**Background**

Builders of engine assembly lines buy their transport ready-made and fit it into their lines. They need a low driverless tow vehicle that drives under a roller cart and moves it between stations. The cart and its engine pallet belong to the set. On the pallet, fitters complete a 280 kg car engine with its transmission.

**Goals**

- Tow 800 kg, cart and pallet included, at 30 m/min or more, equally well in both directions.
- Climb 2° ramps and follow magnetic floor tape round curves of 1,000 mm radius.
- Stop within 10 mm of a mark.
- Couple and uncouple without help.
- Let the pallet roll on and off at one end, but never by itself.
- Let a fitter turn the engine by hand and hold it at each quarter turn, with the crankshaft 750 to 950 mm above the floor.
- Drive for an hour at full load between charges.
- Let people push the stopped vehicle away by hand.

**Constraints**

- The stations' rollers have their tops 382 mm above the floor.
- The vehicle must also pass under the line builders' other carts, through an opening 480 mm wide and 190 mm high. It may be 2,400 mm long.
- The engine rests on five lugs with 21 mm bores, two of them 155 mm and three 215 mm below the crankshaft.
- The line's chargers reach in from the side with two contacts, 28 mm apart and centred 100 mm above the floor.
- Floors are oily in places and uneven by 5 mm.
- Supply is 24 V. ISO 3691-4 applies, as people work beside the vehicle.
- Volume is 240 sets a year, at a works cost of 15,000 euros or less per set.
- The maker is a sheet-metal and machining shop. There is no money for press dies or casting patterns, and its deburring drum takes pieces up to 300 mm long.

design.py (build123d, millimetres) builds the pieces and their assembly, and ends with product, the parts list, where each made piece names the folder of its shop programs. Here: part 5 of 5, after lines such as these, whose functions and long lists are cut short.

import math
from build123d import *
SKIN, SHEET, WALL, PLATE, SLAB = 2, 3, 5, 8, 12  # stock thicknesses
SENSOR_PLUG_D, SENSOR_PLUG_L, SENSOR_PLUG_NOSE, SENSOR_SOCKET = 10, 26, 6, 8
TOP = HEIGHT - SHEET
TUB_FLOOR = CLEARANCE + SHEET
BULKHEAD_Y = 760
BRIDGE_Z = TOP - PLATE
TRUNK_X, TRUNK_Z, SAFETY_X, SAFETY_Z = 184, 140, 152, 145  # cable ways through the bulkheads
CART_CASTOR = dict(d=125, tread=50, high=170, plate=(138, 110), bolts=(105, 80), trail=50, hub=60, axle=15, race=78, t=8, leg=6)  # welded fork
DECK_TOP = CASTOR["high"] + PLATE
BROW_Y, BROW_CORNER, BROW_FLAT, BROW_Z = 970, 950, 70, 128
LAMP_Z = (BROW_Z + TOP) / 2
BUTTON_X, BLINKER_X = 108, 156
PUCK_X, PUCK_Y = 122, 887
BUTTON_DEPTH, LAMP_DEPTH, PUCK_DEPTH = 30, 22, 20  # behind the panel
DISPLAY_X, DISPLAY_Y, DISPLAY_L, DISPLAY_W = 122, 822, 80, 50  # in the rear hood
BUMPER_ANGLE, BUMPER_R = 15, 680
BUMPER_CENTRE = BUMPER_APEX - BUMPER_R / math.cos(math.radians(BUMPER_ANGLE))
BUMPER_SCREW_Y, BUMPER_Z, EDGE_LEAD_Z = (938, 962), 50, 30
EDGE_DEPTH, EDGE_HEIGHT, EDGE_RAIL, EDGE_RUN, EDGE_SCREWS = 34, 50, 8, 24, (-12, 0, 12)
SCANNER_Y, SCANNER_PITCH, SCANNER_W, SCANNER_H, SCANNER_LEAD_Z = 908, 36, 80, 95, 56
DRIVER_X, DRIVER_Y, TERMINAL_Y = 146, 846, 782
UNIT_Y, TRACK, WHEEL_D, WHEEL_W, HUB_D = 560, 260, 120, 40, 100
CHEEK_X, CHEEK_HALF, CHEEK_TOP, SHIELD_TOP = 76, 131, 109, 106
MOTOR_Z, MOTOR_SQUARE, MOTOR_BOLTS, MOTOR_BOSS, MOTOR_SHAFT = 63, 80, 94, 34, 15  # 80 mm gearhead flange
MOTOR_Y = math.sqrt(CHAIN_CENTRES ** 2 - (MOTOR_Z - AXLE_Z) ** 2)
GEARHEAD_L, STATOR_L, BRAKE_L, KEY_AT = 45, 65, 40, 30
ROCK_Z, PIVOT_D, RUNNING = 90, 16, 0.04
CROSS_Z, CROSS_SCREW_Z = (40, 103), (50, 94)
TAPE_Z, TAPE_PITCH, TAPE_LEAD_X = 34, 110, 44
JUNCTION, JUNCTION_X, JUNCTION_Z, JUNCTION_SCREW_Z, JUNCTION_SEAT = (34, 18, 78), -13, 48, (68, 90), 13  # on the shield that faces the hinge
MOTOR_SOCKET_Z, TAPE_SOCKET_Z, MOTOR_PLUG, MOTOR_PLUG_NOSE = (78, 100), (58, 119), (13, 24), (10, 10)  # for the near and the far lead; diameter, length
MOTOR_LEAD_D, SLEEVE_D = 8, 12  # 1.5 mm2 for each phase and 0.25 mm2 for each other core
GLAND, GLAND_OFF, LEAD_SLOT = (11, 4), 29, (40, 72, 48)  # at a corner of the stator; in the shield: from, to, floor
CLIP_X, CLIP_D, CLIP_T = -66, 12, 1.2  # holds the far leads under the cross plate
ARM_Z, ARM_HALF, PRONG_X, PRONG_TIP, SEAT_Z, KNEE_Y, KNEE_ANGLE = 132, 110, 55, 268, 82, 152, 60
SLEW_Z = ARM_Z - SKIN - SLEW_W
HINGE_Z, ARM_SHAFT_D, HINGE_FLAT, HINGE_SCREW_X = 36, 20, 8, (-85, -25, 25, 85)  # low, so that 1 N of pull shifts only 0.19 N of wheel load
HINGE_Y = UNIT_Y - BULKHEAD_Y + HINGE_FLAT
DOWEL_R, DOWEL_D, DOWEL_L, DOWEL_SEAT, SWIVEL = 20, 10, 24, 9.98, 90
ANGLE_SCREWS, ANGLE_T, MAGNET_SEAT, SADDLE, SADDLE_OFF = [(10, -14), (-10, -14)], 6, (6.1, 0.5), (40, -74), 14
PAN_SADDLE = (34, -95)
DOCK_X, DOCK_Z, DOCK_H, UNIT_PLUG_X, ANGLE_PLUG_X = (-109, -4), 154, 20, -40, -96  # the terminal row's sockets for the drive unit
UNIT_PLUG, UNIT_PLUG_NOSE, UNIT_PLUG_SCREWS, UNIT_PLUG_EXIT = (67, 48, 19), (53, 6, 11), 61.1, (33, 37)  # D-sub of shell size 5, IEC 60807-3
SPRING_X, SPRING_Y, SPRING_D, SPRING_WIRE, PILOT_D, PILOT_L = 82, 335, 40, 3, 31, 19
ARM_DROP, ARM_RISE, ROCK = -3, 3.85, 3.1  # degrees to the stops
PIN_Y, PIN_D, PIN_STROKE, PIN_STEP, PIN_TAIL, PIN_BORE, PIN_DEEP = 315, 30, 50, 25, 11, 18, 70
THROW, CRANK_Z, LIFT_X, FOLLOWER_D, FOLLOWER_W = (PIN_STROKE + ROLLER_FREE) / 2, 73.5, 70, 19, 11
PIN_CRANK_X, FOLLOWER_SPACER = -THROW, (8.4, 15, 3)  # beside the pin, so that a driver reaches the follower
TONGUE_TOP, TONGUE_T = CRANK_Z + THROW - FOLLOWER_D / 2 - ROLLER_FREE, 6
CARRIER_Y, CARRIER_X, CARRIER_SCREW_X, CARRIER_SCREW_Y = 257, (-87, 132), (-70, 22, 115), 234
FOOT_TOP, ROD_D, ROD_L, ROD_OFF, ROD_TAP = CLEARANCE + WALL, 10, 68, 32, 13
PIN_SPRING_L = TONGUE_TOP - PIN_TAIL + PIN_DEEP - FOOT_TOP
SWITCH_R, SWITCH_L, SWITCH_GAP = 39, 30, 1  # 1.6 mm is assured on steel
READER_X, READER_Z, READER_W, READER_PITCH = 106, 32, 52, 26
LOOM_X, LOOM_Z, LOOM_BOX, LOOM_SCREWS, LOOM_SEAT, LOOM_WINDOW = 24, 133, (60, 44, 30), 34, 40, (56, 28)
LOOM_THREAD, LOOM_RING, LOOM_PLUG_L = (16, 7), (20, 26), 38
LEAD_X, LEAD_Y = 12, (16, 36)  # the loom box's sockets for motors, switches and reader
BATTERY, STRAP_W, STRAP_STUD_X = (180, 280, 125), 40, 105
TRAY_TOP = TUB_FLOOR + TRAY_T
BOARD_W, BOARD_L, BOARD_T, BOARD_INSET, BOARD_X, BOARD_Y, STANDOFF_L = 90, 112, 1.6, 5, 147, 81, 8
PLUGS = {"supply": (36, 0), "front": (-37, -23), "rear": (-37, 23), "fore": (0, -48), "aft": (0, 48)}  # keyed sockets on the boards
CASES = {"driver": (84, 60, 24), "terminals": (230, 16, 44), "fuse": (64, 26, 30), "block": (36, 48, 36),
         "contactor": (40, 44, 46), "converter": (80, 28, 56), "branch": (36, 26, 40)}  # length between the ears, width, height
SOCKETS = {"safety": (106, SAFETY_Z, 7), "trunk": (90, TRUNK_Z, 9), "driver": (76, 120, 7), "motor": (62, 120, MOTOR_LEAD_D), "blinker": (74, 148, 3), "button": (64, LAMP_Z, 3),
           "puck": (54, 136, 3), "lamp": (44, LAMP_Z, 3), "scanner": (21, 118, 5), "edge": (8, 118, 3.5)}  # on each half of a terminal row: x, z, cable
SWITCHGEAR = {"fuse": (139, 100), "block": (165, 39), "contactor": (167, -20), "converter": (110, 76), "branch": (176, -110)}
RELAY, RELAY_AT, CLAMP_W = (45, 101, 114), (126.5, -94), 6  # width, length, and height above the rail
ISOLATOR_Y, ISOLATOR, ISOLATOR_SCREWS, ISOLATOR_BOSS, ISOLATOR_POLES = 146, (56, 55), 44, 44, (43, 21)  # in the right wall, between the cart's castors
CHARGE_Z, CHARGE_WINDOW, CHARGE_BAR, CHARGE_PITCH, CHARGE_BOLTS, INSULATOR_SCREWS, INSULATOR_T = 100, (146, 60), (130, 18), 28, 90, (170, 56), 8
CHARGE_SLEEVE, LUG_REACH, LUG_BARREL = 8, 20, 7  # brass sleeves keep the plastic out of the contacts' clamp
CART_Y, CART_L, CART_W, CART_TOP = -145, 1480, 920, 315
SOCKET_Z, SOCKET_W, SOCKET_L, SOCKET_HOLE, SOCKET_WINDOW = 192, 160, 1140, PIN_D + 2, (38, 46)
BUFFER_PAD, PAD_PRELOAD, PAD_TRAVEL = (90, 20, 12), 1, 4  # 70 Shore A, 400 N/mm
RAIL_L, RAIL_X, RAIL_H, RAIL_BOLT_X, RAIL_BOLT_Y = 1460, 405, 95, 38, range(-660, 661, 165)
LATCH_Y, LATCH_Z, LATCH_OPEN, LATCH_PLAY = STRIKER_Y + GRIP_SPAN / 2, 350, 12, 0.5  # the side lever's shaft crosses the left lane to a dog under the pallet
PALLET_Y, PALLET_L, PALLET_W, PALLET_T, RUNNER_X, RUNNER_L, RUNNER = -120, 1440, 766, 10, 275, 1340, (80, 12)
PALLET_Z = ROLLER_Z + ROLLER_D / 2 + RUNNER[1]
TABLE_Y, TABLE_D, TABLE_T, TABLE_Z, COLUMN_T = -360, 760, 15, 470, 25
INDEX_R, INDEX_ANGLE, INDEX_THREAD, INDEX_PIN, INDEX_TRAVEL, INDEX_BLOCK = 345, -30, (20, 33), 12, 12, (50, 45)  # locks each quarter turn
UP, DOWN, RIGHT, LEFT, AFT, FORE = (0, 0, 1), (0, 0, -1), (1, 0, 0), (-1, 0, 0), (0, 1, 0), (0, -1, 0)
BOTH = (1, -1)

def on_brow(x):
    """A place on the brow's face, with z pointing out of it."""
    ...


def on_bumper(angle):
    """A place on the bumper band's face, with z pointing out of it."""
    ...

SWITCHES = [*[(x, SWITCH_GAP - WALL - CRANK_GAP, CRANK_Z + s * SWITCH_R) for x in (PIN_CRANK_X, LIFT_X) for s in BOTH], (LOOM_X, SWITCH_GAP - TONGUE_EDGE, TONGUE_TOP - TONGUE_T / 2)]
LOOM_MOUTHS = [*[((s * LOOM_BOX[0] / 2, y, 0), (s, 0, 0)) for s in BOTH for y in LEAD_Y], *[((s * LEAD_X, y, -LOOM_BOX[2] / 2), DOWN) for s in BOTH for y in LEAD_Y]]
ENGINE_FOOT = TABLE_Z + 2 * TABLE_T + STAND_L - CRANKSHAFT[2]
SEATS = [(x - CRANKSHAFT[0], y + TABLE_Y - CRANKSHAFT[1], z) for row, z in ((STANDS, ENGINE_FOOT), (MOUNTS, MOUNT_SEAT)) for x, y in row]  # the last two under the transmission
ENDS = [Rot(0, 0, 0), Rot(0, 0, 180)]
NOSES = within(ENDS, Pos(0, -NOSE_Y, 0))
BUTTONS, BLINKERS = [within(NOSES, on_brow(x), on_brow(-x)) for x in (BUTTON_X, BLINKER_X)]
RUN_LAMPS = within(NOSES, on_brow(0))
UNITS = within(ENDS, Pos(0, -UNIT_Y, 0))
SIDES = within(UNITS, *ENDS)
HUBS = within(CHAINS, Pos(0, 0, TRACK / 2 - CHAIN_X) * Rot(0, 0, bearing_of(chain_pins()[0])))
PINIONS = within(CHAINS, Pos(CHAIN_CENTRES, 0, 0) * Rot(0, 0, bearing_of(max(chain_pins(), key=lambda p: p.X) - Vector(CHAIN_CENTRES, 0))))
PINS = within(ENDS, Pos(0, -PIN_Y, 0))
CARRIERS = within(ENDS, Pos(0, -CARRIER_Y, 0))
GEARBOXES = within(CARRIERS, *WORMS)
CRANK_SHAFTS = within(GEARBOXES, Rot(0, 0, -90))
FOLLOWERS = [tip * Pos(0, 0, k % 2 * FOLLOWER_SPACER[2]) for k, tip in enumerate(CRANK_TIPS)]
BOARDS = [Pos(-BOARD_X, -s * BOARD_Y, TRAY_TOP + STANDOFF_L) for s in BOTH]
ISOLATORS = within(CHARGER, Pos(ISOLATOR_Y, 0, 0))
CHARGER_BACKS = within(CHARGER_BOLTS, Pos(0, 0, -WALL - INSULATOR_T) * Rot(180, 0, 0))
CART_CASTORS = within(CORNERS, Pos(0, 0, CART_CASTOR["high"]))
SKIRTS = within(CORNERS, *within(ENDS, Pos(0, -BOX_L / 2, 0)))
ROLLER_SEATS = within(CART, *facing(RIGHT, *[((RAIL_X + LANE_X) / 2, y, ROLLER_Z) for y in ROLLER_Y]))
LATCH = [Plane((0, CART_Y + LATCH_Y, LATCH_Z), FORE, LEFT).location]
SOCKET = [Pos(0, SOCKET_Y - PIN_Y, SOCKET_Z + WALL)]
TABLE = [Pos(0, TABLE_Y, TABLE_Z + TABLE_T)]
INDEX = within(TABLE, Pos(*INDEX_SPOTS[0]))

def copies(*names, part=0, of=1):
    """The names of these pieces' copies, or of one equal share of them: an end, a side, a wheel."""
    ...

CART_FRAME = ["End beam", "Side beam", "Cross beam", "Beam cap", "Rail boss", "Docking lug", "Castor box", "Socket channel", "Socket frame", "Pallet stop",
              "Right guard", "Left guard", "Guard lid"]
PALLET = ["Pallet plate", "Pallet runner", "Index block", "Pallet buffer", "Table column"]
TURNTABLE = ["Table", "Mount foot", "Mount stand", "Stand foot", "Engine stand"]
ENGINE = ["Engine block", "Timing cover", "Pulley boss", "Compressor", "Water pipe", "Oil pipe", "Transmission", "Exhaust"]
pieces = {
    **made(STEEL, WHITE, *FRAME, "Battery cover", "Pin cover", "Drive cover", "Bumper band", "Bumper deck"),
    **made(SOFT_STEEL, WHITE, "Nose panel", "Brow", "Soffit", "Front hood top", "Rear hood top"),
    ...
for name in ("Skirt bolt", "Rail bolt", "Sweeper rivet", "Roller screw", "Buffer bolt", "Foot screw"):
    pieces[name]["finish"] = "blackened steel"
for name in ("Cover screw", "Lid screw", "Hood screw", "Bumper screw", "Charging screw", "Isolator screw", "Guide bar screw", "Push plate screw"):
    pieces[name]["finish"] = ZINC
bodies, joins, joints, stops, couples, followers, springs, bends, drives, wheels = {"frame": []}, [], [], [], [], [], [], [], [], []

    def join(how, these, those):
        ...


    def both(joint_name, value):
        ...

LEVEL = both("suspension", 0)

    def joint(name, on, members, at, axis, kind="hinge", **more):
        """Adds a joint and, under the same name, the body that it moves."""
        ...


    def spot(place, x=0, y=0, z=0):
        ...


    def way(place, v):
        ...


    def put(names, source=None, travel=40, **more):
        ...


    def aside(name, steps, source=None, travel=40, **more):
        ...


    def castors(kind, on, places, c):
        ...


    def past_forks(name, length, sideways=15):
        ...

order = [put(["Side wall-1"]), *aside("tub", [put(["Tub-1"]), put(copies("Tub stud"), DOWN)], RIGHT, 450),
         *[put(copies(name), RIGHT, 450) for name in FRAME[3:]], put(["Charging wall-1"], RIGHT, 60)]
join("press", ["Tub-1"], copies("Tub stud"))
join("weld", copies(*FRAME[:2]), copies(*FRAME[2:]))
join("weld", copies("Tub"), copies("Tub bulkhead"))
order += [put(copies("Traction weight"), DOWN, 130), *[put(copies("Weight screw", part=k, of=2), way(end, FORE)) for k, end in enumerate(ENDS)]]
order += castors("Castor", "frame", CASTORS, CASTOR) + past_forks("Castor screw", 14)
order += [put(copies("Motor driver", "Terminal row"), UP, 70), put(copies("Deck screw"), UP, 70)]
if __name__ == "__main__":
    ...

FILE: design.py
    for e, end in enumerate(("front", "rear")):
        def mine(*names):
            return copies(*names, part=e, of=2)

        def half(k, *names):
            return copies(*names, part=2 * e + k, of=4)

        here, unit = ENDS[e], UNITS[e]
        out, back, across = way(here, FORE), way(here, AFT), way(here, RIGHT)
        arm, swivel, bogie, pin = [f"{end} {part}" for part in ("suspension", "swivel", "rocking", "tow pin")]
        join("weld", mine("Bridge"), mine("Tub bulkhead"))
        join("weld", mine("Castor deck"), mine("End bulkhead"))

        # The castors hold the body level up to 330 N m in pitch (rated pull: 260) and 52 N m in roll (535 N across the pins; the cart gives 300 in the tightest curve).
        # Beyond that it leans on the tyres through the rocker buffers, 38 N m a degree in all: it heels 0.6 degrees when the tyres slide.
        joint(arm, "frame", mine("Arm", "Lift shoe", "Pillow block", "Hinge bush", "Pillow screw", "Pillow dowel", "Bearing shim", "Slew outer ring", "Slew screw", "Angle sensor", "Angle sensor screw")
              + half(0, "Spring pilot", "Pilot screw", "Cable saddle", "Saddle screw"), spot(unit, 0, HINGE_Y, HINGE_Z), across, range=[ARM_DROP, ARM_RISE])
        joint(swivel, arm, mine("Slew inner ring", "Swivel post", "Post screw", "Swivel dowel", "Angle magnet", "Rocking bush", "Rocker wing", "Wing screw", "Rocker buffer", "Rocker screw"),
              spot(unit, z=SLEW_Z), UP, range=[-SWIVEL, SWIVEL])
        joint(bogie, swivel, mine("Cheek", "Cross plate", "Cheek screw", "Rocking shaft", "Rocking circlip", "Axle", "Axle spacer", "Axle cap", "Axle screw", "Wheel bearing inner ring",
                                  "Gearhead", "Drive motor", "Motor brake", "Motor screw", "Chain", "Chain guard", "Guard screw", "Sensor shield", "Shield screw", "Tape sensor",
                                  "Tape sensor screw", "Cable tray", "Tray screw", "Saddle nut", "Junction box", "Junction screw", "Motor plug", "Tape plug", "Lead clip", "Clip screw")
              + half(1, "Cable saddle", "Saddle screw"), spot(unit, z=ROCK_Z), back, range=[-ROCK, ROCK], after=both("lift crank", 180))
        stops += [{"joint": arm, "at": ARM_DROP, "between": mine("Lift shoe") + half(1, "Follower roller")}, {"joint": arm, "at": ARM_RISE, "between": mine("Spring pilot")[::2]}]
        stops += [{"joint": swivel, "at": s * SWIVEL, "between": mine("Swivel dowel", "Arm")} for s in BOTH]
        stops += [{"joint": bogie, "at": s * ROCK, "between": mine("Axle", "Swivel post")} for s in BOTH]
        springs += [{"copy": copy, "from": [arm, spot(here, s * SPRING_X, -SPRING_Y, SEAT_Z + PLATE)], "to": ["frame", spot(here, s * SPRING_X, -SPRING_Y, BRIDGE_Z)]}
                    for s, copy in zip(BOTH, mine("Suspension spring"))]
        bends += [[buffer, *mine("Axle")] for buffer in mine("Rocker buffer")]
        join("weld", mine("Arm"), mine("Lift shoe"))
        join("press", mine("Junction box"), mine("Motor plug"))
        join("press", mine("Arm shaft"), mine("Hinge dowel"))
        join("press", mine("Cable tray"), mine("Saddle nut"))
        join("press", mine("Swivel post"), mine("Rocking bush", "Swivel dowel"))
        join("glue", mine("Swivel post"), mine("Angle magnet"))
        post = [put(mine("Swivel post")), put(half(0, "Rocking bush"), back), put(half(1, "Rocking bush"), out), put(mine("Swivel dowel", "Angle magnet"), UP),
                put(mine("Slew inner ring", "Slew outer ring"), UP), put(mine("Post screw"), DOWN, 60)]
        for k in (0, 1):
            wing = [put(half(k, "Rocker wing")), put(half(k, "Rocker buffer"), DOWN), put(half(k, "Rocker screw"), UP)]
            post += [*aside(f"{end} wing {k + 1}", wing, DOWN, 50), put(half(k, "Wing screw"), DOWN, 60)]
        pan = [put(mine("Cable tray")), put(mine("Saddle nut"), DOWN), put(half(1, "Cable saddle"), UP), put(half(1, "Saddle screw"), UP),
               put(mine("Chain guard"), DOWN), put(mine("Guard screw"), UP)]
        build = [put(half(1, "Cheek")), put(mine("Cross plate"), across), put(half(1, "Cheek screw"), -across), put(mine("Axle"), across, 240),
                 put(half(0, "Cheek"), across, 80), put(half(0, "Cheek screw"), across),
                 *aside(f"{end} post", post, UP, 60), put(mine("Rocking shaft"), out, 180), put(half(0, "Rocking circlip"), back), put(half(1, "Rocking circlip"), out)]
        hinge = [put(mine("Arm shaft")), put(mine("Hinge dowel"), out)]

        # Wheels: 0.48 N m at the motor, through 18:1 and 25:15, gives 12.6 N m after losses, and 35 m/min at 2790 rpm.
        for k in (0, 1):
            n = 2 * e + k
            outward, ahead = way(SIDES[n], RIGHT), way(SIDES[n], AFT)
            wheel, motor = [f"{end} {'right' if outward.X > 0 else 'left'} {part}" for part in ("wheel", "motor")]
            joint(wheel, bogie, half(k, "Wheel hub", "Tyre", "Hub circlip", "Wheel sprocket", "Sprocket screw", "Wheel bearing outer ring"), HUBS[n].position, RIGHT)
            joint(motor, bogie, half(k, "Motor shaft", "Motor key", "Motor sprocket", "Sprocket set screw"), PINIONS[n].position, RIGHT)
            couples.append({"follows": motor, "drive": wheel, "between": half(k, "Motor sprocket", "Wheel sprocket"), "belt": half(k, "Chain")[0]})
            drives.append({"joint": wheel, "by": half(k, "Gearhead", "Motor shaft"), "rated": 12.6, "peak": 25, "speed": 560, "brake": True})
            wheels.append([wheel, *half(k, "Tyre")])
            join("overmould", half(k, "Tyre"), half(k, "Wheel hub"))
            join("press", half(k, "Wheel hub"), half(k, "Wheel bearing outer ring"))
            join("press", half(k, "Pillow block"), half(k, "Hinge bush", "Pillow dowel"))
            spacers, rings = half(k, "Axle spacer"), half(k, "Wheel bearing inner ring", "Wheel bearing outer ring")
            hub = [put(half(k, "Wheel hub")), put(half(k, "Tyre"), outward, 60), put(rings[0::2], outward, 60), put(spacers[1:], outward, 60), put(rings[1::2], outward),
                   put(half(k, "Hub circlip"), outward), put(half(k, "Wheel sprocket"), -outward), put(half(k, "Sprocket screw"), -outward)]
            shield = [put(half(k, "Sensor shield")), put(half(k, "Tape sensor"), ahead), put(half(k, "Tape sensor screw"), -ahead)]
            build += [put(half(k, "Gearhead", "Drive motor", "Motor brake", "Motor shaft"), ahead, 100), put(half(k, "Motor screw"), outward),
                      put(half(k, "Motor key"), way(PINIONS[n], RIGHT), 20), put(half(k, "Motor sprocket"), outward), put(half(k, "Sprocket set screw"), way(PINIONS[n], RIGHT), 20),
                      put(spacers[:1], outward, 70), *aside(wheel, hub, outward, 70), put(half(k, "Axle cap"), outward), put(half(k, "Axle screw"), outward),
                      put(half(k, "Chain"), in_place="opened"), *aside(wheel + " shield", shield, ahead, 70), put(half(k, "Shield screw"), ahead)]
            hinge += aside(wheel + " pillow", [put(half(k, "Pillow block")), put(half(k, "Hinge bush"), -outward), put(half(k, "Pillow dowel"), UP)], outward)
        swing = [put(mine("Arm")), put(mine("Lift shoe"), back), *aside(f"{end} hinge", hinge, DOWN),
                 put(mine("Pillow screw", "Angle sensor") + half(0, "Cable saddle", "Spring pilot"), UP), put(half(0, "Pilot screw"), DOWN),
                 put(half(0, "Saddle screw") + mine("Angle sensor screw"), UP)]
        build += [put(mine("Junction box"), out), put(mine("Junction screw"), out), put(mine("Motor plug", "Tape plug"), across), put(mine("Lead clip"), DOWN), put(mine("Clip screw"), DOWN),
                  *aside(f"{end} tray", pan, UP, 100), put(mine("Tray screw", "Bearing shim"), UP), *aside(arm, swing, UP, 130), put(mine("Slew screw"), UP)]

        # Tow pin and lift: each crank swings half a turn, and its worm holds it at either dead centre.
        # The vehicle drives off only when the switch at each tongue sees its pin right up in the cart.
        joint(pin, "frame", mine("Tow pin", "Tongue", "Pin circlip", "Pin buffer"), spot(PINS[e], z=TOP), UP, "slide", range=[FOOT_TOP + PIN_TAIL - TONGUE_TOP, 0])
        stops += [{"joint": pin, "at": FOOT_TOP + PIN_TAIL - TONGUE_TOP, "between": mine("Tow pin", "Carrier")},
                  {"joint": pin, "at": 0, "between": mine("Pin buffer", "Pin housing")}]
        springs.append({"copy": mine("Pin spring")[0], "from": ["frame", spot(PINS[e], z=FOOT_TOP)], "to": [pin, spot(PINS[e], z=FOOT_TOP + PIN_SPRING_L)]})
        followers += [{"joint": pin, "between": mine("Tongue") + half(0, "Follower roller"), "toward": 1},
                      {"joint": arm, "between": mine("Lift shoe") + half(1, "Follower roller"), "toward": -1}]
        join("press", mine("Pin housing"), mine("Pin bush", "Pin wiper"))
        join("press", mine("Tow pin"), mine("Tongue", "Pin buffer"))
        box = [put(mine("Loom box")), *[put([plug], way(here, mouth)) for plug, (_, mouth) in zip(mine("Module plug"), LOOM_MOUTHS)]]
        module = [put(mine("Carrier"))]
        for switch, nut in zip(mine("Proximity switch"), mine("Switch nut")):
            module += aside(switch.lower(), [put([switch]), put([nut], out)], back)
        module += [*aside(f"{end} box", box, back), put(mine("Loom box screw", "Tag reader"), back, 50), put(mine("Reader screw"), out)]
        for k, job in enumerate(("pin", "lift")):
            n, crank = 2 * e + k, f"{end} {job} crank"
            joint(crank, "frame", half(k, "Worm shaft", "Crank", "Crank key", "Crank set screw", "Follower stud") + mine("Follower spacer")[:k], GEARBOXES[n].position,
                  (back, out)[k], range=[0, 180], after=(LEVEL, {})[k])
            joint(f"{end} {job} roller", crank, half(k, "Follower roller"), FOLLOWERS[n].position, out)
            drives.append({"joint": crank, "by": half(k, "Worm gearbox", "Worm shaft"), "rated": 10, "peak": 15, "speed": 90, "brake": False})
            module += [put(half(k, "Worm gearbox", "Worm motor", "Worm shaft"), back), put(half(k, "Gearbox screw"), out),
                       put(half(k, "Crank key"), way(CRANK_SHAFTS[n], RIGHT), 12), put(half(k, "Crank"), out), put(half(k, "Crank set screw"), way(CRANK_SHAFTS[n], RIGHT), 12)]
        module += [put(mine("Guide rod"), UP), put(mine("Rod screw"), DOWN), put(mine("Pin spring"), UP, 80),
                   *aside(pin, [put(mine("Tow pin")), put(mine("Tongue"), DOWN), put(mine("Pin circlip"), DOWN), put(mine("Pin buffer"), UP, 140)], UP, 90)]
        module += [put(mine("Follower spacer"), out), *[put(half(k, "Follower stud", "Follower roller"), out, 90) for k in (0, 1)]]
        housing = [put(mine("Pin housing")), put(half(0, "Pin bush"), UP, 90), put(half(1, "Pin bush"), UP), put(mine("Pin wiper"), UP)]
        order += [put(mine("Grommet"), back, 15), *aside(f"{end} housing", housing, DOWN, 160), put(half(1, "Spring pilot"), DOWN, 150),
                  put(mine("Housing screw") + half(1, "Pilot screw"), UP), put(mine("Suspension spring"), DOWN, 150), *aside(f"{end} unit", build, DOWN, 170),
                  put(mine("Arm screw"), out, 50), *aside(f"{end} module", module, DOWN, 220), put(mine("Carrier screw"), UP), put(mine("Loom plug"), back, 25),
                  put(mine("Unit plug", "Angle plug"), path=[list(back * 12), [0, 0, 40]])]

        # The hood is TIG welded and dressed; it slides on under the flanges, and the bumper follows it. Its top unscrews, to reach the drivers and plugs.
        join("weld", mine("Nose panel"), mine("Brow"))
        join("weld", mine("Soffit"), mine("Nose panel", "Brow"))
        join("press", mine("Nose panel"), mine("Hood nut"))
        join("weld", mine("Bumper band"), mine("Bumper deck"))
        join("press", mine("Bumper band"), mine("Bumper nut"))
        hood = [put(mine("Nose panel")), put(half(0, "Hood nut"), -across, 10), put(half(1, "Hood nut"), across, 10), put(mine("Brow"), out), put(mine("Soffit"), out, 60)]
        seats = [RUN_LAMPS[e], *BUTTONS[2 * e:2 * e + 2], *BLINKERS[2 * e:2 * e + 2]]
        for seat, fitting, nut in zip(seats, mine("Run lamp", "Stop button", "Start button", "Turn lamp"), mine("Brow nut")):
            hood += [put([fitting], way(seat, UP)), put([nut], way(seat, DOWN), 45)]
        bumper = [put(mine("Bumper band")), put(half(0, "Bumper nut"), -across, 10), put(half(1, "Bumper nut"), across, 10), put(mine("Bumper deck"), DOWN),
                  put(mine("Edge rail", "Contact edge"), out), *[put([screw], way(NOSES[e] * on_bumper(a), DOWN), 20) for a, screw in zip(EDGE_SCREWS, mine("Edge screw"))],
                  put(mine("Scanner tray"), UP), put(mine("Scanner"), UP), put(mine("Scanner screw"), DOWN, 70)]
        lid = [put([f"{end.capitalize()} hood top-1"]), put(mine("Sounder") + (["Radio-1"], ["Key switch-1", "Display-1"])[e], UP), put(mine("Puck nut"), DOWN)]
        order += [*aside(f"{end} hood", hood, out, 230), put(half(0, "Hood screw"), across), put(half(1, "Hood screw"), -across),
                  *aside(f"{end} bumper", bumper, out, 230), put(mine("Bumper shim"), UP, 45), put(half(0, "Bumper screw"), across), put(half(1, "Bumper screw"), -across),
                  *aside(f"{end} lid", lid, UP), put(mine("Lid screw"), UP)]
    join("glue", ["Display-1"], ["Rear hood top-1"])

    join("glue", ["Strap pad-1"], ["Battery strap-1"])
    join("clamp", copies("End clamp"), ["Relay rail-1"])
    washers = copies("Charging washer")
    contacts = [put(["Insulator-1"]), put(copies("Charging sleeve"), RIGHT), put(copies("Charging bar"), RIGHT), put(copies("Charging screw", of=2), RIGHT),
                put(copies("Cable lug") + washers[:2], LEFT), put(copies("Charging nut", of=2), LEFT)]
    power = [put(["Power tray-1"]), put(["Relay rail-1"], UP), put(copies("Relay rail screw"), UP), *[put([name], LEFT, 50) for name in ("End clamp-1", "Safety relay-1", "End clamp-2")],
             put(copies("Main fuse", "Distribution block", "Drive contactor", "Branch fuses", "Logic converter"), UP), put(copies("Switchgear screw"), UP, 110)]
    logic = [put(["Board tray-1"]), put(copies("Standoff"), UP), put(copies("Controller board", "Actuator board"), UP), put(copies("Board screw"), UP)]
    order += [*aside("contacts", contacts, path=[[-60, 0, 0], [0, 0, 120]]), put(copies("Charging screw", part=1, of=2), RIGHT), put(washers[2:], LEFT),
              put(copies("Charging nut", part=1, of=2), LEFT), *aside("power", power, path=[[0, 0, 14], [-30, 0, 0], [0, 0, 160]]),
              *aside("logic", logic, path=[[0, 0, 14], [30, 0, 0], [0, 0, 160]]), put(copies("Tray nut"), UP, 150),
              put(["Isolator-1"], path=[[-33, 0, 0], [0, 0, 110]]), put(copies("Isolator screw"), RIGHT), put(["Battery-1"], UP, 160),
              *aside("strap", [put(["Battery strap-1"]), put(["Strap pad-1"], DOWN, 140)], UP, 160), put(copies("Strap nut"), UP, 150),
              put(copies("Battery cover", "Pin cover", "Drive cover"), UP, 70), put(copies("Cover screw"), UP)]

    # The cart stands on its own castors and is only hooked: with both pins down the vehicle drives out from under it either way.
    # Nothing guides it, and it is free on the floor
    joint("cart", "frame", copies(*CART_FRAME, "Pin guide", "Buffer pad", "Socket lid", "Socket screw", "Cart castor plate", "Cart castor bolt", "Cart castor nut",
                                  "Skirt", "Sweeper", "Sweeper strip", "Sweeper rivet", "Skirt bolt", "Outer rail", "Latch rail", "Rail gusset", "Guide bar", "Guide bar screw",
                                  "Inner rail", "Latch bush", "Rail bolt", "Roller axle", "Roller screw"),
          (0, CART_Y, SOCKET_Z), AFT, "slide", range=[-2100, 2000], comes_out=True, after={**LEVEL, **both("tow pin", -PIN_STROKE)})
    joint("socket buffer", "cart", ["Socket block-1"], SOCKET[0].position, AFT, "slide", range=[-PAD_TRAVEL, PAD_TRAVEL], after={**LEVEL, **both("tow pin", -PIN_STROKE)})
    stops += [{"joint": "socket buffer", "at": s * PAD_TRAVEL, "between": ["Socket block-1", pad]} for s, pad in zip(BOTH, copies("Buffer pad"))]
    for k, seat in enumerate(ROLLER_SEATS):
        joint(f"roller {k + 1}", "cart", [f"Conveyor roller-{k + 1}"], seat.position, RIGHT)

    # The pallet rolls on from the front, over the dog, until its runners meet the pads; there the dog rises into its slot by itself.
    joint("latch", "cart", copies("Striker", "Grip", "Grip screw", "Latch hub", "Latch shaft", "Latch washer", "Latch dog", "Latch pin"), spot(LATCH[0], z=RAIL_X), LEFT,
          range=[0, LATCH_OPEN], holds_by="hand")
    stops += [{"joint": "latch", "at": angle, "between": ["Latch dog-1", "Inner rail-2"]} for angle in (0, LATCH_OPEN)]
    joint("pallet", "cart", copies(*PALLET, "Buffer bolt", "Pull knob", "Pallet tag", "Push plate", "Push plate screw", "Table inner ring", "Column screw"),
          (0, PALLET_Y, PALLET_Z), FORE, "slide", range=[0, CART_L], comes_out=True, lifts_off=True, holds_by=["Latch dog-1", "Pallet plate-1"], after={**LEVEL, "latch": LATCH_OPEN})
    stops.append({"joint": "pallet", "at": 0, "between": ["Pallet runner-1", "Buffer pad-3"]})
    joint("table", "pallet", copies(*TURNTABLE, *ENGINE, "Table outer ring", "Table screw", "Index body", "Foot screw", "Mount pad", "Engine screw"), TABLE[0].position, UP,
          holds_by=["Index plunger-1", "Index block-1"], after={**LEVEL, "index": INDEX_TRAVEL})
    joint("index", "table", ["Index plunger-1"], INDEX[0].position, UP, "slide", range=[0, INDEX_TRAVEL])
    pads = copies("Buffer pad")
    join("weld", copies("Side beam"), copies("End beam", "Cross beam"))
    join("weld", copies("Socket channel"), copies("Cross beam", "Pin guide", "Socket frame"))
    join("weld", ["Striker-1"], ["Latch hub-1"])
    join("press", ["Latch shaft-1"], copies("Latch pin"))
    joins += [[a, b, "press"] for a, b in zip(copies("Latch pin", "Latch bush"), ("Latch dog-1", "Latch hub-1", "Latch rail-1", "Inner rail-2"))]
    join("weld", ["End beam-1"], copies("Docking lug"))
    join("weld", ["End beam-2"], copies("Pallet stop", "Right guard", "Left guard", "Guard lid"))
    join("weld", ["Right guard-1"], ["Guard lid-1"])
    join("weld", ["Left guard-1"], ["Guard lid-2"])
    join("weld", ["Pallet plate-1"], copies("Pallet runner", "Index block"))
    join("weld", ["Table-1"], copies("Mount foot"))
    join("glue", ["Pallet tag-1"], ["Pallet plate-1"])
    joins += [[foot, stand, "weld"] for foot, stand in zip(copies("Stand foot", "Mount foot"), copies("Engine stand", "Mount stand"))]
    joins += [[pad, stop, "glue"] for pad, stop in zip(pads, copies("Socket frame", "Socket frame", "Pallet stop"))]
    socket = [put(["Socket channel-1"]), put(copies("Pin guide"), DOWN), put(["Socket frame-1"], UP)]
    cart = [put(["Side beam-1"]), put(copies("End beam", "Cross beam"), UP, 100), put(["Side beam-2"], LEFT, 60), put(["Beam cap-1", "Beam cap-4"], RIGHT),
            put(["Beam cap-2", "Beam cap-3"], LEFT), put(copies("Docking lug", "Rail boss", "Pallet stop", "Right guard", "Left guard"), UP, 100), put(copies("Guard lid"), UP, 100), put(copies("Castor box"), DOWN, 80),
            *aside("socket", socket, DOWN, 80), put(pads, UP), put(["Socket block-1"], UP), put(["Socket lid-1"], UP), put(copies("Socket screw"), UP)]
    cart += [*castors("Cart castor", "cart", CART_CASTORS, CART_CASTOR), *past_forks("Cart castor bolt", 31, 20), put(copies("Cart castor nut"), UP, 20)]
    for k, place in enumerate(SKIRTS):
        skirt, *layers, bolts = [copies(name, part=k, of=8) for name in ("Skirt", "Sweeper", "Sweeper strip", "Sweeper rivet", "Skirt bolt")]
        cart += [*aside(f"skirt {k + 1}", [put(skirt), *[put(layer, way(place, FORE)) for layer in layers]], way(place, FORE)), put(bolts, way(place, FORE))]
    for k, (outer, inward, outward) in enumerate((("Outer rail-1", LEFT, RIGHT), ("Latch rail-1", RIGHT, LEFT))):
        def lane(*names):
            return copies(*names, part=k, of=2)

        join("weld", lane("End beam"), lane("Beam cap"))
        join("weld", lane("End beam", "Cross beam"), copies("Castor box")[1 - k::2])
        joins += [[tube, boss, "weld"] for tube, boss in zip([f"End beam-{k + 1}", f"End beam-{2 - k}", *lane("Side beam") * len(RAIL_BOLT_Y)], lane("Rail boss"))]
        join("weld", [outer], lane("Rail gusset"))
        track = [put([outer]), put(lane("Rail gusset"), outward, 50), put(lane("Guide bar", "Conveyor roller", "Roller axle"), inward),
                 put(lane("Guide bar screw") + lane("Roller screw")[0::2], outward), put(lane("Inner rail"), inward), put(lane("Roller screw")[1::2], inward)]
        if k:
            track += [put(["Latch bush-1"], outward), put(["Latch bush-2"], inward)]
        cart += [*aside(f"lane {k + 1}", track, UP, 160), put(lane("Rail bolt"), UP)]
    lever = [put(["Striker-1"]), put(["Latch hub-1"], RIGHT), put(["Grip-1"], LEFT), put(copies("Grip screw"), RIGHT), put(["Latch shaft-1"], RIGHT, 70), put(["Latch pin-2"], UP)]
    cart += [*aside("lever", lever, LEFT, 360), put(["Latch washer-1"], RIGHT), put(["Latch dog-1"], RIGHT), put(["Latch pin-1"], UP)]
    table = [put(["Table-1"]), put(copies("Mount foot"), UP), put(copies("Mount stand"), UP)]
    pallet = [put(["Pallet plate-1"]), put(copies("Pallet runner"), DOWN), put(copies("Index block", "Pallet buffer", "Push plate", "Pallet tag", "Table column"), UP),
              put(copies("Table inner ring", "Table outer ring"), UP), put(copies("Column screw", "Buffer bolt", "Push plate screw", "Pull knob"), UP, 80),
              *aside("table", table, UP), put(copies("Table screw"), UP)]
    for foot, stand in zip(copies("Stand foot"), copies("Engine stand")):
        pallet += aside(stand.lower(), [put([foot]), put([stand], UP)], UP)
    pallet += [put(copies("Foot screw", "Mount pad"), UP, 70), put(copies("Index body", "Index plunger"), UP, 60)]
    order += [*aside("cart", cart, UP, 240), *aside("pallet", pallet, UP, 120), put(copies(*ENGINE), UP, 200),
              *[put([screw], path=[[0, 0, ENGINE_FOOT - z + 35], [x, 0, 0]]) for (x, _, z), screw in zip(SEATS[0:3:2], copies("Engine screw"))]]

    # Cable runs
    cables = []

    def run(d, colour, corners, place=ENDS[0], on=("frame",)):
        """A cable with rounded corners. The corners lie on the bodies named in on, the rest on the last of these."""
        spots, owners = [spot(place, *c) for c in corners], [*on, *on[-1:] * len(corners)]
        ways = [(b - a).normalized() for a, b in zip(spots, spots[1:])]
        through = [[owners[0], spots[0], ways[0]]]
        for corner, owner, a, b in zip(spots[1:], owners[1:], ways, ways[1:]):
            tangent = 3.2 * d * math.tan(math.radians(a.get_angle(b) / 2))
            through += [[owner, corner - a * tangent, a], [owner, corner + b * tangent, b]]
        cables.append({"d": d, "finish": f"{colour} rubber", "through": through + [[owners[-1], spots[-1], ways[-1]]]})

    def hoop(start, z, finish):
        return [start, (*start[:2], z), (*finish[:2], z), finish]

    def terminal(kind, x, y):
        return SWITCHGEAR[kind][0] + x, SWITCHGEAR[kind][1] + y, TRAY_TOP + CASES[kind][2] - (0 if kind == "converter" else 3)

    def plug(board, name, z):
        """The last two corners of a cable that comes down from z into a board's socket."""
        socket = spot(BOARDS[board], *PLUGS[name], BOARD_T)
        return [(socket.X, socket.Y, z), tuple(socket)]

    def pole(k, s, out=-3):
        """A place in line with the upper (1) or lower (-1) terminal of one of the isolator's poles."""
        return spot(ISOLATORS[0], -ISOLATOR[0] / 2 - out, s * CHARGE_PITCH / 2, -ISOLATOR_POLES[k])

    def relay(s, x, z):
        """A terminal in the safety relay's rear (1) or front (-1) face."""
        return x, RELAY_AT[1] + s * RELAY[1] / 2, z

    POLE_Z, ROW, LOOM_END = TUB_FLOOR + BATTERY[2] - 28, -TERMINAL_Y - CASES["terminals"][1] / 2, CARRIER_Y - LOOM_BOX[1] - LOOM_PLUG_L
    run(5, "red", hoop((104, 119, POLE_Z), 100, terminal("fuse", 0, 24)))
    run(5, "black", hoop((104, 101, POLE_Z), 100, terminal("block", -12, 12)))
    run(5, "red", [terminal("fuse", 0, -24), (*terminal("fuse", 0, -24)[:2], pole(0, 1).Z), pole(0, 1, 20), pole(0, 1)])
    for k, screw, reach in ((0, terminal("block", -12, 0), 60), (1, terminal("block", 12, 12), 20)):
        run(5, "red", [pole(k, -1), pole(k, -1, reach), (*screw[:2], pole(k, -1).Z), screw])
    plus, minus = [spot(lug, LUG_REACH, 0, LUG_BARREL / 2) for lug in CHARGER_BACKS[:2]]
    run(5, "red", [plus, plus + Vector(0, 16, 0), pole(1, 1, 100), pole(1, 1)])
    run(5, "black", [minus, minus + Vector(0, 16, 0), (*terminal("block", 12, -12)[:2], minus.Z), terminal("block", 12, -12)])
    run(7, "black", hoop(terminal("block", -12, -12), 102, terminal("contactor", -11, -12)))
    run(4, "grey", [(141, 46, 52), (124, 46, 52)])  # block to converter
    run(7, "black", [(184, -40, 55), (184, -92, 55)])  # contactor to branch fuses
    run(4, "grey", [terminal("converter", 0, -36), (110, 40, 128), relay(1, 110, 128)])
    run(4, "grey", [relay(1, 124, 128), (124, -25, 128), (178, -8, 128), terminal("contactor", 11, 12)])  # coil and mirror contact
    run(5, "grey", [relay(-1, 112, 100), (112, -164, 100), (-BOARD_X, -164, 100), *plug(0, "fore", 100)])
    run(5, "grey", [terminal("converter", -10, -36), (100, 40, 112), (100, -152, 112), (-111, -152, 112), *plug(0, "supply", 112)])
    run(6, "black", [terminal("branch", 0, 0), (*SWITCHGEAR["branch"], 160), *plug(1, "supply", 160)])
    run(4, "grey", plug(0, "aft", 75)[::-1] + plug(1, "fore", 75))
    run(7, "grey", [(LOOM_X, -LOOM_END, LOOM_Z), (LOOM_X, -152, LOOM_Z), (-165, -152, LOOM_Z), (-165, 0, 120), *plug(1, "front", 110)])
    run(7, "grey", [(-LOOM_X, LOOM_END, LOOM_Z), (-LOOM_X, 152, LOOM_Z), (-150, 152, 125), *plug(1, "rear", 110)])

    for e, (end, sign) in enumerate((("front", 1), ("rear", -1))):
        here, unit, carrier, arm, bogie = ENDS[e], UNITS[e], CARRIERS[e], f"{end} suspension", f"{end} rocking"
        trunk = [(TRUNK_X, sign * -170, TRUNK_Z), (TRUNK_X, sign * -826, TRUNK_Z), *[(SOCKETS["trunk"][0], sign * y, TRUNK_Z) for y in (-826, ROW)]]
        stud = terminal("branch", 0, sign * -12)
        run(9, "black", [stud, (*stud[:2], TRUNK_Z), *trunk])
        run(9, "grey", plug(0, end, TRUNK_Z)[::-1] + [(-x, y, z) for x, y, z in trunk[1:]])
        in_tub = ([(142, -152), (SAFETY_X, -185)], [(124, 165), (-SAFETY_X, 165)])[e]
        in_hood = [(sign * x, sign * y) for x, y in ((SAFETY_X, -816), (SOCKETS["safety"][0], -816), (SOCKETS["safety"][0], ROW))]
        run(7, "yellow", [relay(-sign, in_tub[0][0], SAFETY_Z), *[(x, y, SAFETY_Z) for x, y in in_tub + in_hood]])

        def to_row(socket, s, colour, y, *corners):
            """A lead that lines up with its socket at y."""
            x, z, d = SOCKETS[socket]
            run(d, colour, [(s * u, v, w) for u, v, w in (*corners, (x, y, z), (x, ROW, z))], here)

        for s in BOTH:
            for socket, colour, y in (("driver", "black", -825), ("motor", "orange", -845)):
                to_row(socket, s, colour, y, (DRIVER_X - CASES["driver"][1] / 2, y, SOCKETS[socket][1]))
            to_row("blinker", s, "grey", -856, spot(NOSES[0] * on_brow(BLINKER_X), z=-LAMP_DEPTH), (140, -860, 148))
            to_row("button", s, "yellow" if s > 0 else "grey", -870, spot(NOSES[0] * on_brow(BUTTON_X), z=-BUTTON_DEPTH), (99, -911, LAMP_Z))
            to_row("puck", s, "grey", -868, (PUCK_X, -PUCK_Y, TOP + SKIN - PUCK_DEPTH), (PUCK_X, -PUCK_Y, SOCKETS["puck"][1]))
        to_row("lamp", 1, "grey", -865, (0, LAMP_DEPTH - BROW_Y, LAMP_Z), (0, -900, LAMP_Z))
        to_row("scanner", -1, "yellow", -815, *[(SOCKETS["scanner"][0], y, SCANNER_LEAD_Z) for y in (SCANNER_W / 2 - SCANNER_Y, -815)])
        to_row("edge", 1, "yellow", -813, *[(x, y, EDGE_LEAD_Z) for x, y in ((0, -BUMPER_CENTRE - BUMPER_R), (0, -995), (47, -960), (47, -845), (SOCKETS["edge"][0], -813))])
        if e:
            run(3, "grey", [(DISPLAY_X - DISPLAY_L / 2, -805, 162), (62, -805, 162), (40, -TERMINAL_Y, 162), (40, -TERMINAL_Y, DECK_TOP + CASES["terminals"][2])], here)

        # From its saddle to where it rises to the arm, the sleeve lies in the tray in one turn of 528 mm; one lock needs 512, and at the other the tray takes 540.
        lying, on_arm, dock = CHEEK_TOP + SKIN + SLEEVE_D / 2, ARM_Z + PLATE + SLEEVE_D / 2, UNIT_Y - BULKHEAD_Y
        loop = [(x, y, lying) for x, y in ((JUNCTION_X, -CHEEK_HALF - SHEET), (JUNCTION_X, PAN_SADDLE[1]), (60, PAN_SADDLE[1]), (96, -50), (96, 40), (42, 94), (-40, 94), (-90, 40),
                                           (-90, -24), (-30, SADDLE[1]))]
        bight = [(8, SADDLE[1], on_arm), (88, SADDLE[1], on_arm), (88, dock + UNIT_PLUG_EXIT[1], DOCK_Z), (UNIT_PLUG_X + UNIT_PLUG_EXIT[0], dock + UNIT_PLUG_EXIT[1], DOCK_Z)]
        run(SLEEVE_D, "orange", loop + bight, unit, (*[bogie] * 5, *[arm] * 8, "frame"))
        run(3, "grey", [(0, -19, 143), (0, -40, 143), (ANGLE_PLUG_X, -40, 143), (ANGLE_PLUG_X + 16, -100, 143), (ANGLE_PLUG_X, -140, DOCK_Z), (ANGLE_PLUG_X, dock + SENSOR_PLUG_L, DOCK_Z)],
            unit, (*[arm] * 4, "frame"))

        # The far leads cross the open belly, rise behind the near brake and pass over it, where 14 mm let their plugs through.
        gland, gland_z, belly = GEARHEAD_L + STATOR_L + GLAND[1] - CHEEK_X, MOTOR_Z - GLAND_OFF, CROSS_Z[0] - CLIP_T - CLIP_D / 2
        side, row = JUNCTION_X + JUNCTION[0] / 2, -CHEEK_HALF - SHEET - JUNCTION[1] / 2
        near, far = MOTOR_SOCKET_Z
        run(MOTOR_LEAD_D, "orange", [(gland, -MOTOR_Y - GLAND_OFF, gland_z), (64, -MOTOR_Y - GLAND_OFF, gland_z), (64, row, near), (side + MOTOR_PLUG[1], row, near)], unit, [bogie])
        run(MOTOR_LEAD_D, "orange", [(-gland, MOTOR_Y - GLAND_OFF, gland_z), (CLIP_X + 1.5, MOTOR_Y - GLAND_OFF, belly), (CLIP_X + 1.5, 8, belly), (55, -44, belly), (55, -44, far),
                                     (55, row, far), (side + MOTOR_PLUG[1], row, far)], unit, [bogie])
        near, far = TAPE_SOCKET_Z
        run(3.5, "grey", [(TAPE_LEAD_X, row, TAPE_Z + 12), (TAPE_LEAD_X, row, near), (side + SENSOR_PLUG_L, row, near)], unit, [bogie])
        run(3.5, "grey", [(-TAPE_LEAD_X, -row, TAPE_Z + 12), (-TAPE_LEAD_X, -row, 98), (CLIP_X - 4, 44, 98), (CLIP_X - 4, 44, belly), (CLIP_X - 4, 4, belly), (45, -47, belly),
                          (45, -47, 98), (45, -122, 98), (45, row, far), (side + SENSOR_PLUG_L, row, far)], unit, [bogie])

        # No lead of the pin module passes its carrier.
        (inner, outer), hanging = LEAD_Y, LOOM_Z - LOOM_BOX[2] / 2 - SENSOR_PLUG_L
        tails = [(x, y + SWITCH_L, z) for x, y, z in SWITCHES]
        for s, x, upper, lower in ((-1, PIN_CRANK_X, *tails[:2]), (1, LIFT_X, *tails[2:4])):
            beside, below = LOOM_X + s * (LOOM_BOX[0] / 2 + SENSOR_PLUG_L), LOOM_X + s * LEAD_X
            run(4, "black", [(x + s * 85, 22, CRANK_Z + 21), (x + s * 85, inner, LOOM_Z), (beside, inner, LOOM_Z)], carrier)
            run(3, "grey", [upper, (x, outer, upper[2]), (beside + s * 14, outer, upper[2]), (beside + s * 14, outer, LOOM_Z), (beside, outer, LOOM_Z)], carrier)
            run(3, "grey", [lower, (x, outer, lower[2]), (below, outer, lower[2]), (below, outer, hanging)], carrier)
        run(3, "grey", [tails[4], (LOOM_X, 32, tails[4][2]), (LOOM_X, 32, 62), (LOOM_X - LEAD_X, inner, 62), (LOOM_X - LEAD_X, inner, hanging)], carrier)
        run(3.5, "grey", [(READER_X - READER_W / 2, 45, 27), (58, 45, 27), (LOOM_X + LEAD_X, inner, 27), (LOOM_X + LEAD_X, inner, hanging)], carrier)

    def steer(angle):
        """Swivels the two units against each other by running each unit's wheels opposite ways."""
        turns = {"swivel": angle, "left wheel": angle * TRACK / WHEEL_D, "right wheel": -angle * TRACK / WHEEL_D}
        return {f"{end} {name}": s * turn for s, end in zip(BOTH, ("front", "rear")) for name, turn in turns.items()}

    def on_floor(move, seconds):
        return {"move": {**LEVEL, **move}, "seconds": seconds}

    product = {
        "name": "Ultra-low two-way tunnel AGV with engine cart",
        "yearly": 240,
        "pieces": pieces, "bodies": bodies, "joins": joins, "joints": joints, "stops": stops, "couples": couples, "followers": followers, "springs": springs, "bends": bends, "drives": drives,
        "rolls": {"along": FORE, "wheels": wheels},
        # Battery rail, 24 V 60 A: pack, main fuse, isolator, distribution block, on 10 mm2 wires; the charging bars feed the block, 40 A, through the isolator's second pole and a diode.
        # Drive rail, 24 V 30 A, 60 A peak: block, contactor, branch fuses; from there 40 A on a 2 x 4 mm2 trunk along +x to each terminal row,
        # and 10 A on 6 x 0.75 mm2, three cores each way, to the actuator board.
        # Logic rail, 24 V 4 A: block, converter, safety relay and controller board; from the board a 24-core trunk along -x to each terminal row, and a link to the actuator board.
        # That link is the one bond of logic 0 V to battery minus, so no motor current returns through it. No rail touches the frame.
        # Each wheel motor with its Hall sensors: its own driver (7.5 A, limited to 15 A), terminal row, unit plug, orange sleeve, junction box, motor plug, orange lead.
        # Each brake, 0.25 A: a safe output of the relay, yellow trunk, terminal row, and on with its motor; neither the driver nor the drive rail can hold it open.
        # Tape sensors (junction box, sleeve) and angle sensors (their own lead along the arm): logic rail and CAN at the terminal row; each row ends the bus in 120 ohms.
        # Pin and lift motors, 1.3 A, 2.9 A at the limit: an H-bridge each on the actuator board, by the loom to the carrier's loom box;
        # the same loom brings the five proximity switches to that board's inputs and the tag reader to CAN.
        # Lamps, sounders, start buttons, the scanners' warning fields, radio and display: terminal row, trunk, the controller board's outputs, inputs and RS-485. There is no fan.
        # Stop buttons, contact edges, key and the scanners' OSSD pairs: two channels each, on the yellow 16-core trunks to the safety relay.
        # It cuts three ways: both safe torque off inputs of every driver, the brakes' coils, and the contactor, whose mirror contact it watches.
        # 970 kg stops from 35 m/min in 0.3 m, delays included. The controller board chooses the scanners' fields by four antivalent pairs of 24 V: speed, direction, left and right.
        # Cruising, the leading scanner protects 0.6 m ahead and 1240 across, as the cart's rear guards swing out where a curve begins, and swung toward the curve out to these guards' sweep, R1522 both ways; the trailing one only warns.
        # The same speed and direction pairs set the drivers' safe limits, so that a wrong choice stops the vehicle.
        # To enter a cart or to swivel on the spot, both scanners take their narrow field at a safe 0.1 m/s: that stop takes 16 mm of the edge's 26.
        # Key at "free", even with an edge pressed: torque stays off, the brakes open, and the contactor feeds pins and lifts.
        # With a flat battery, 24 V on the charging bars does the same. No brake can be left open: each hand release springs back.
        "cables": cables,
        "order": order,
        "tools": [{"on": "Table-1", "at": [0, TABLE_Y, TABLE_Z + TABLE_T], "payload_kg": 800}],  # the rating is a towed mass, cart and pallet included
        "carries": [{"on": ["Tow pin-1"], "newtons": 3000, "way": AFT}],  # 800 kg towed, in an emergency stop
        "spec": {"grams": 555000, "volts": 24},
        "show": [
            on_floor({}, 0.01),  # stands hooked under the cart
            on_floor({"roll": 700}, 1.2),  # tows the cart forward
            on_floor({"roll": 0}, 1.2),  # and back
            on_floor(both("pin crank", 180), 0.5),  # lets it go
            on_floor({"roll": 1400, "cart": 1400}, 1.4),  # drives out from under it
            on_floor(steer(39), 0.5),  # the lock for a 900 mm curve
            on_floor(steer(0), 0.5),
            on_floor({**both("pin crank", 0), **both("lift crank", 90)}, 0.6),  # the pins rise, and the lifts meet the arms
            {"move": both("lift crank", 180), "seconds": 0.6},  # wheels up, to be pushed by hand
        ],
    }
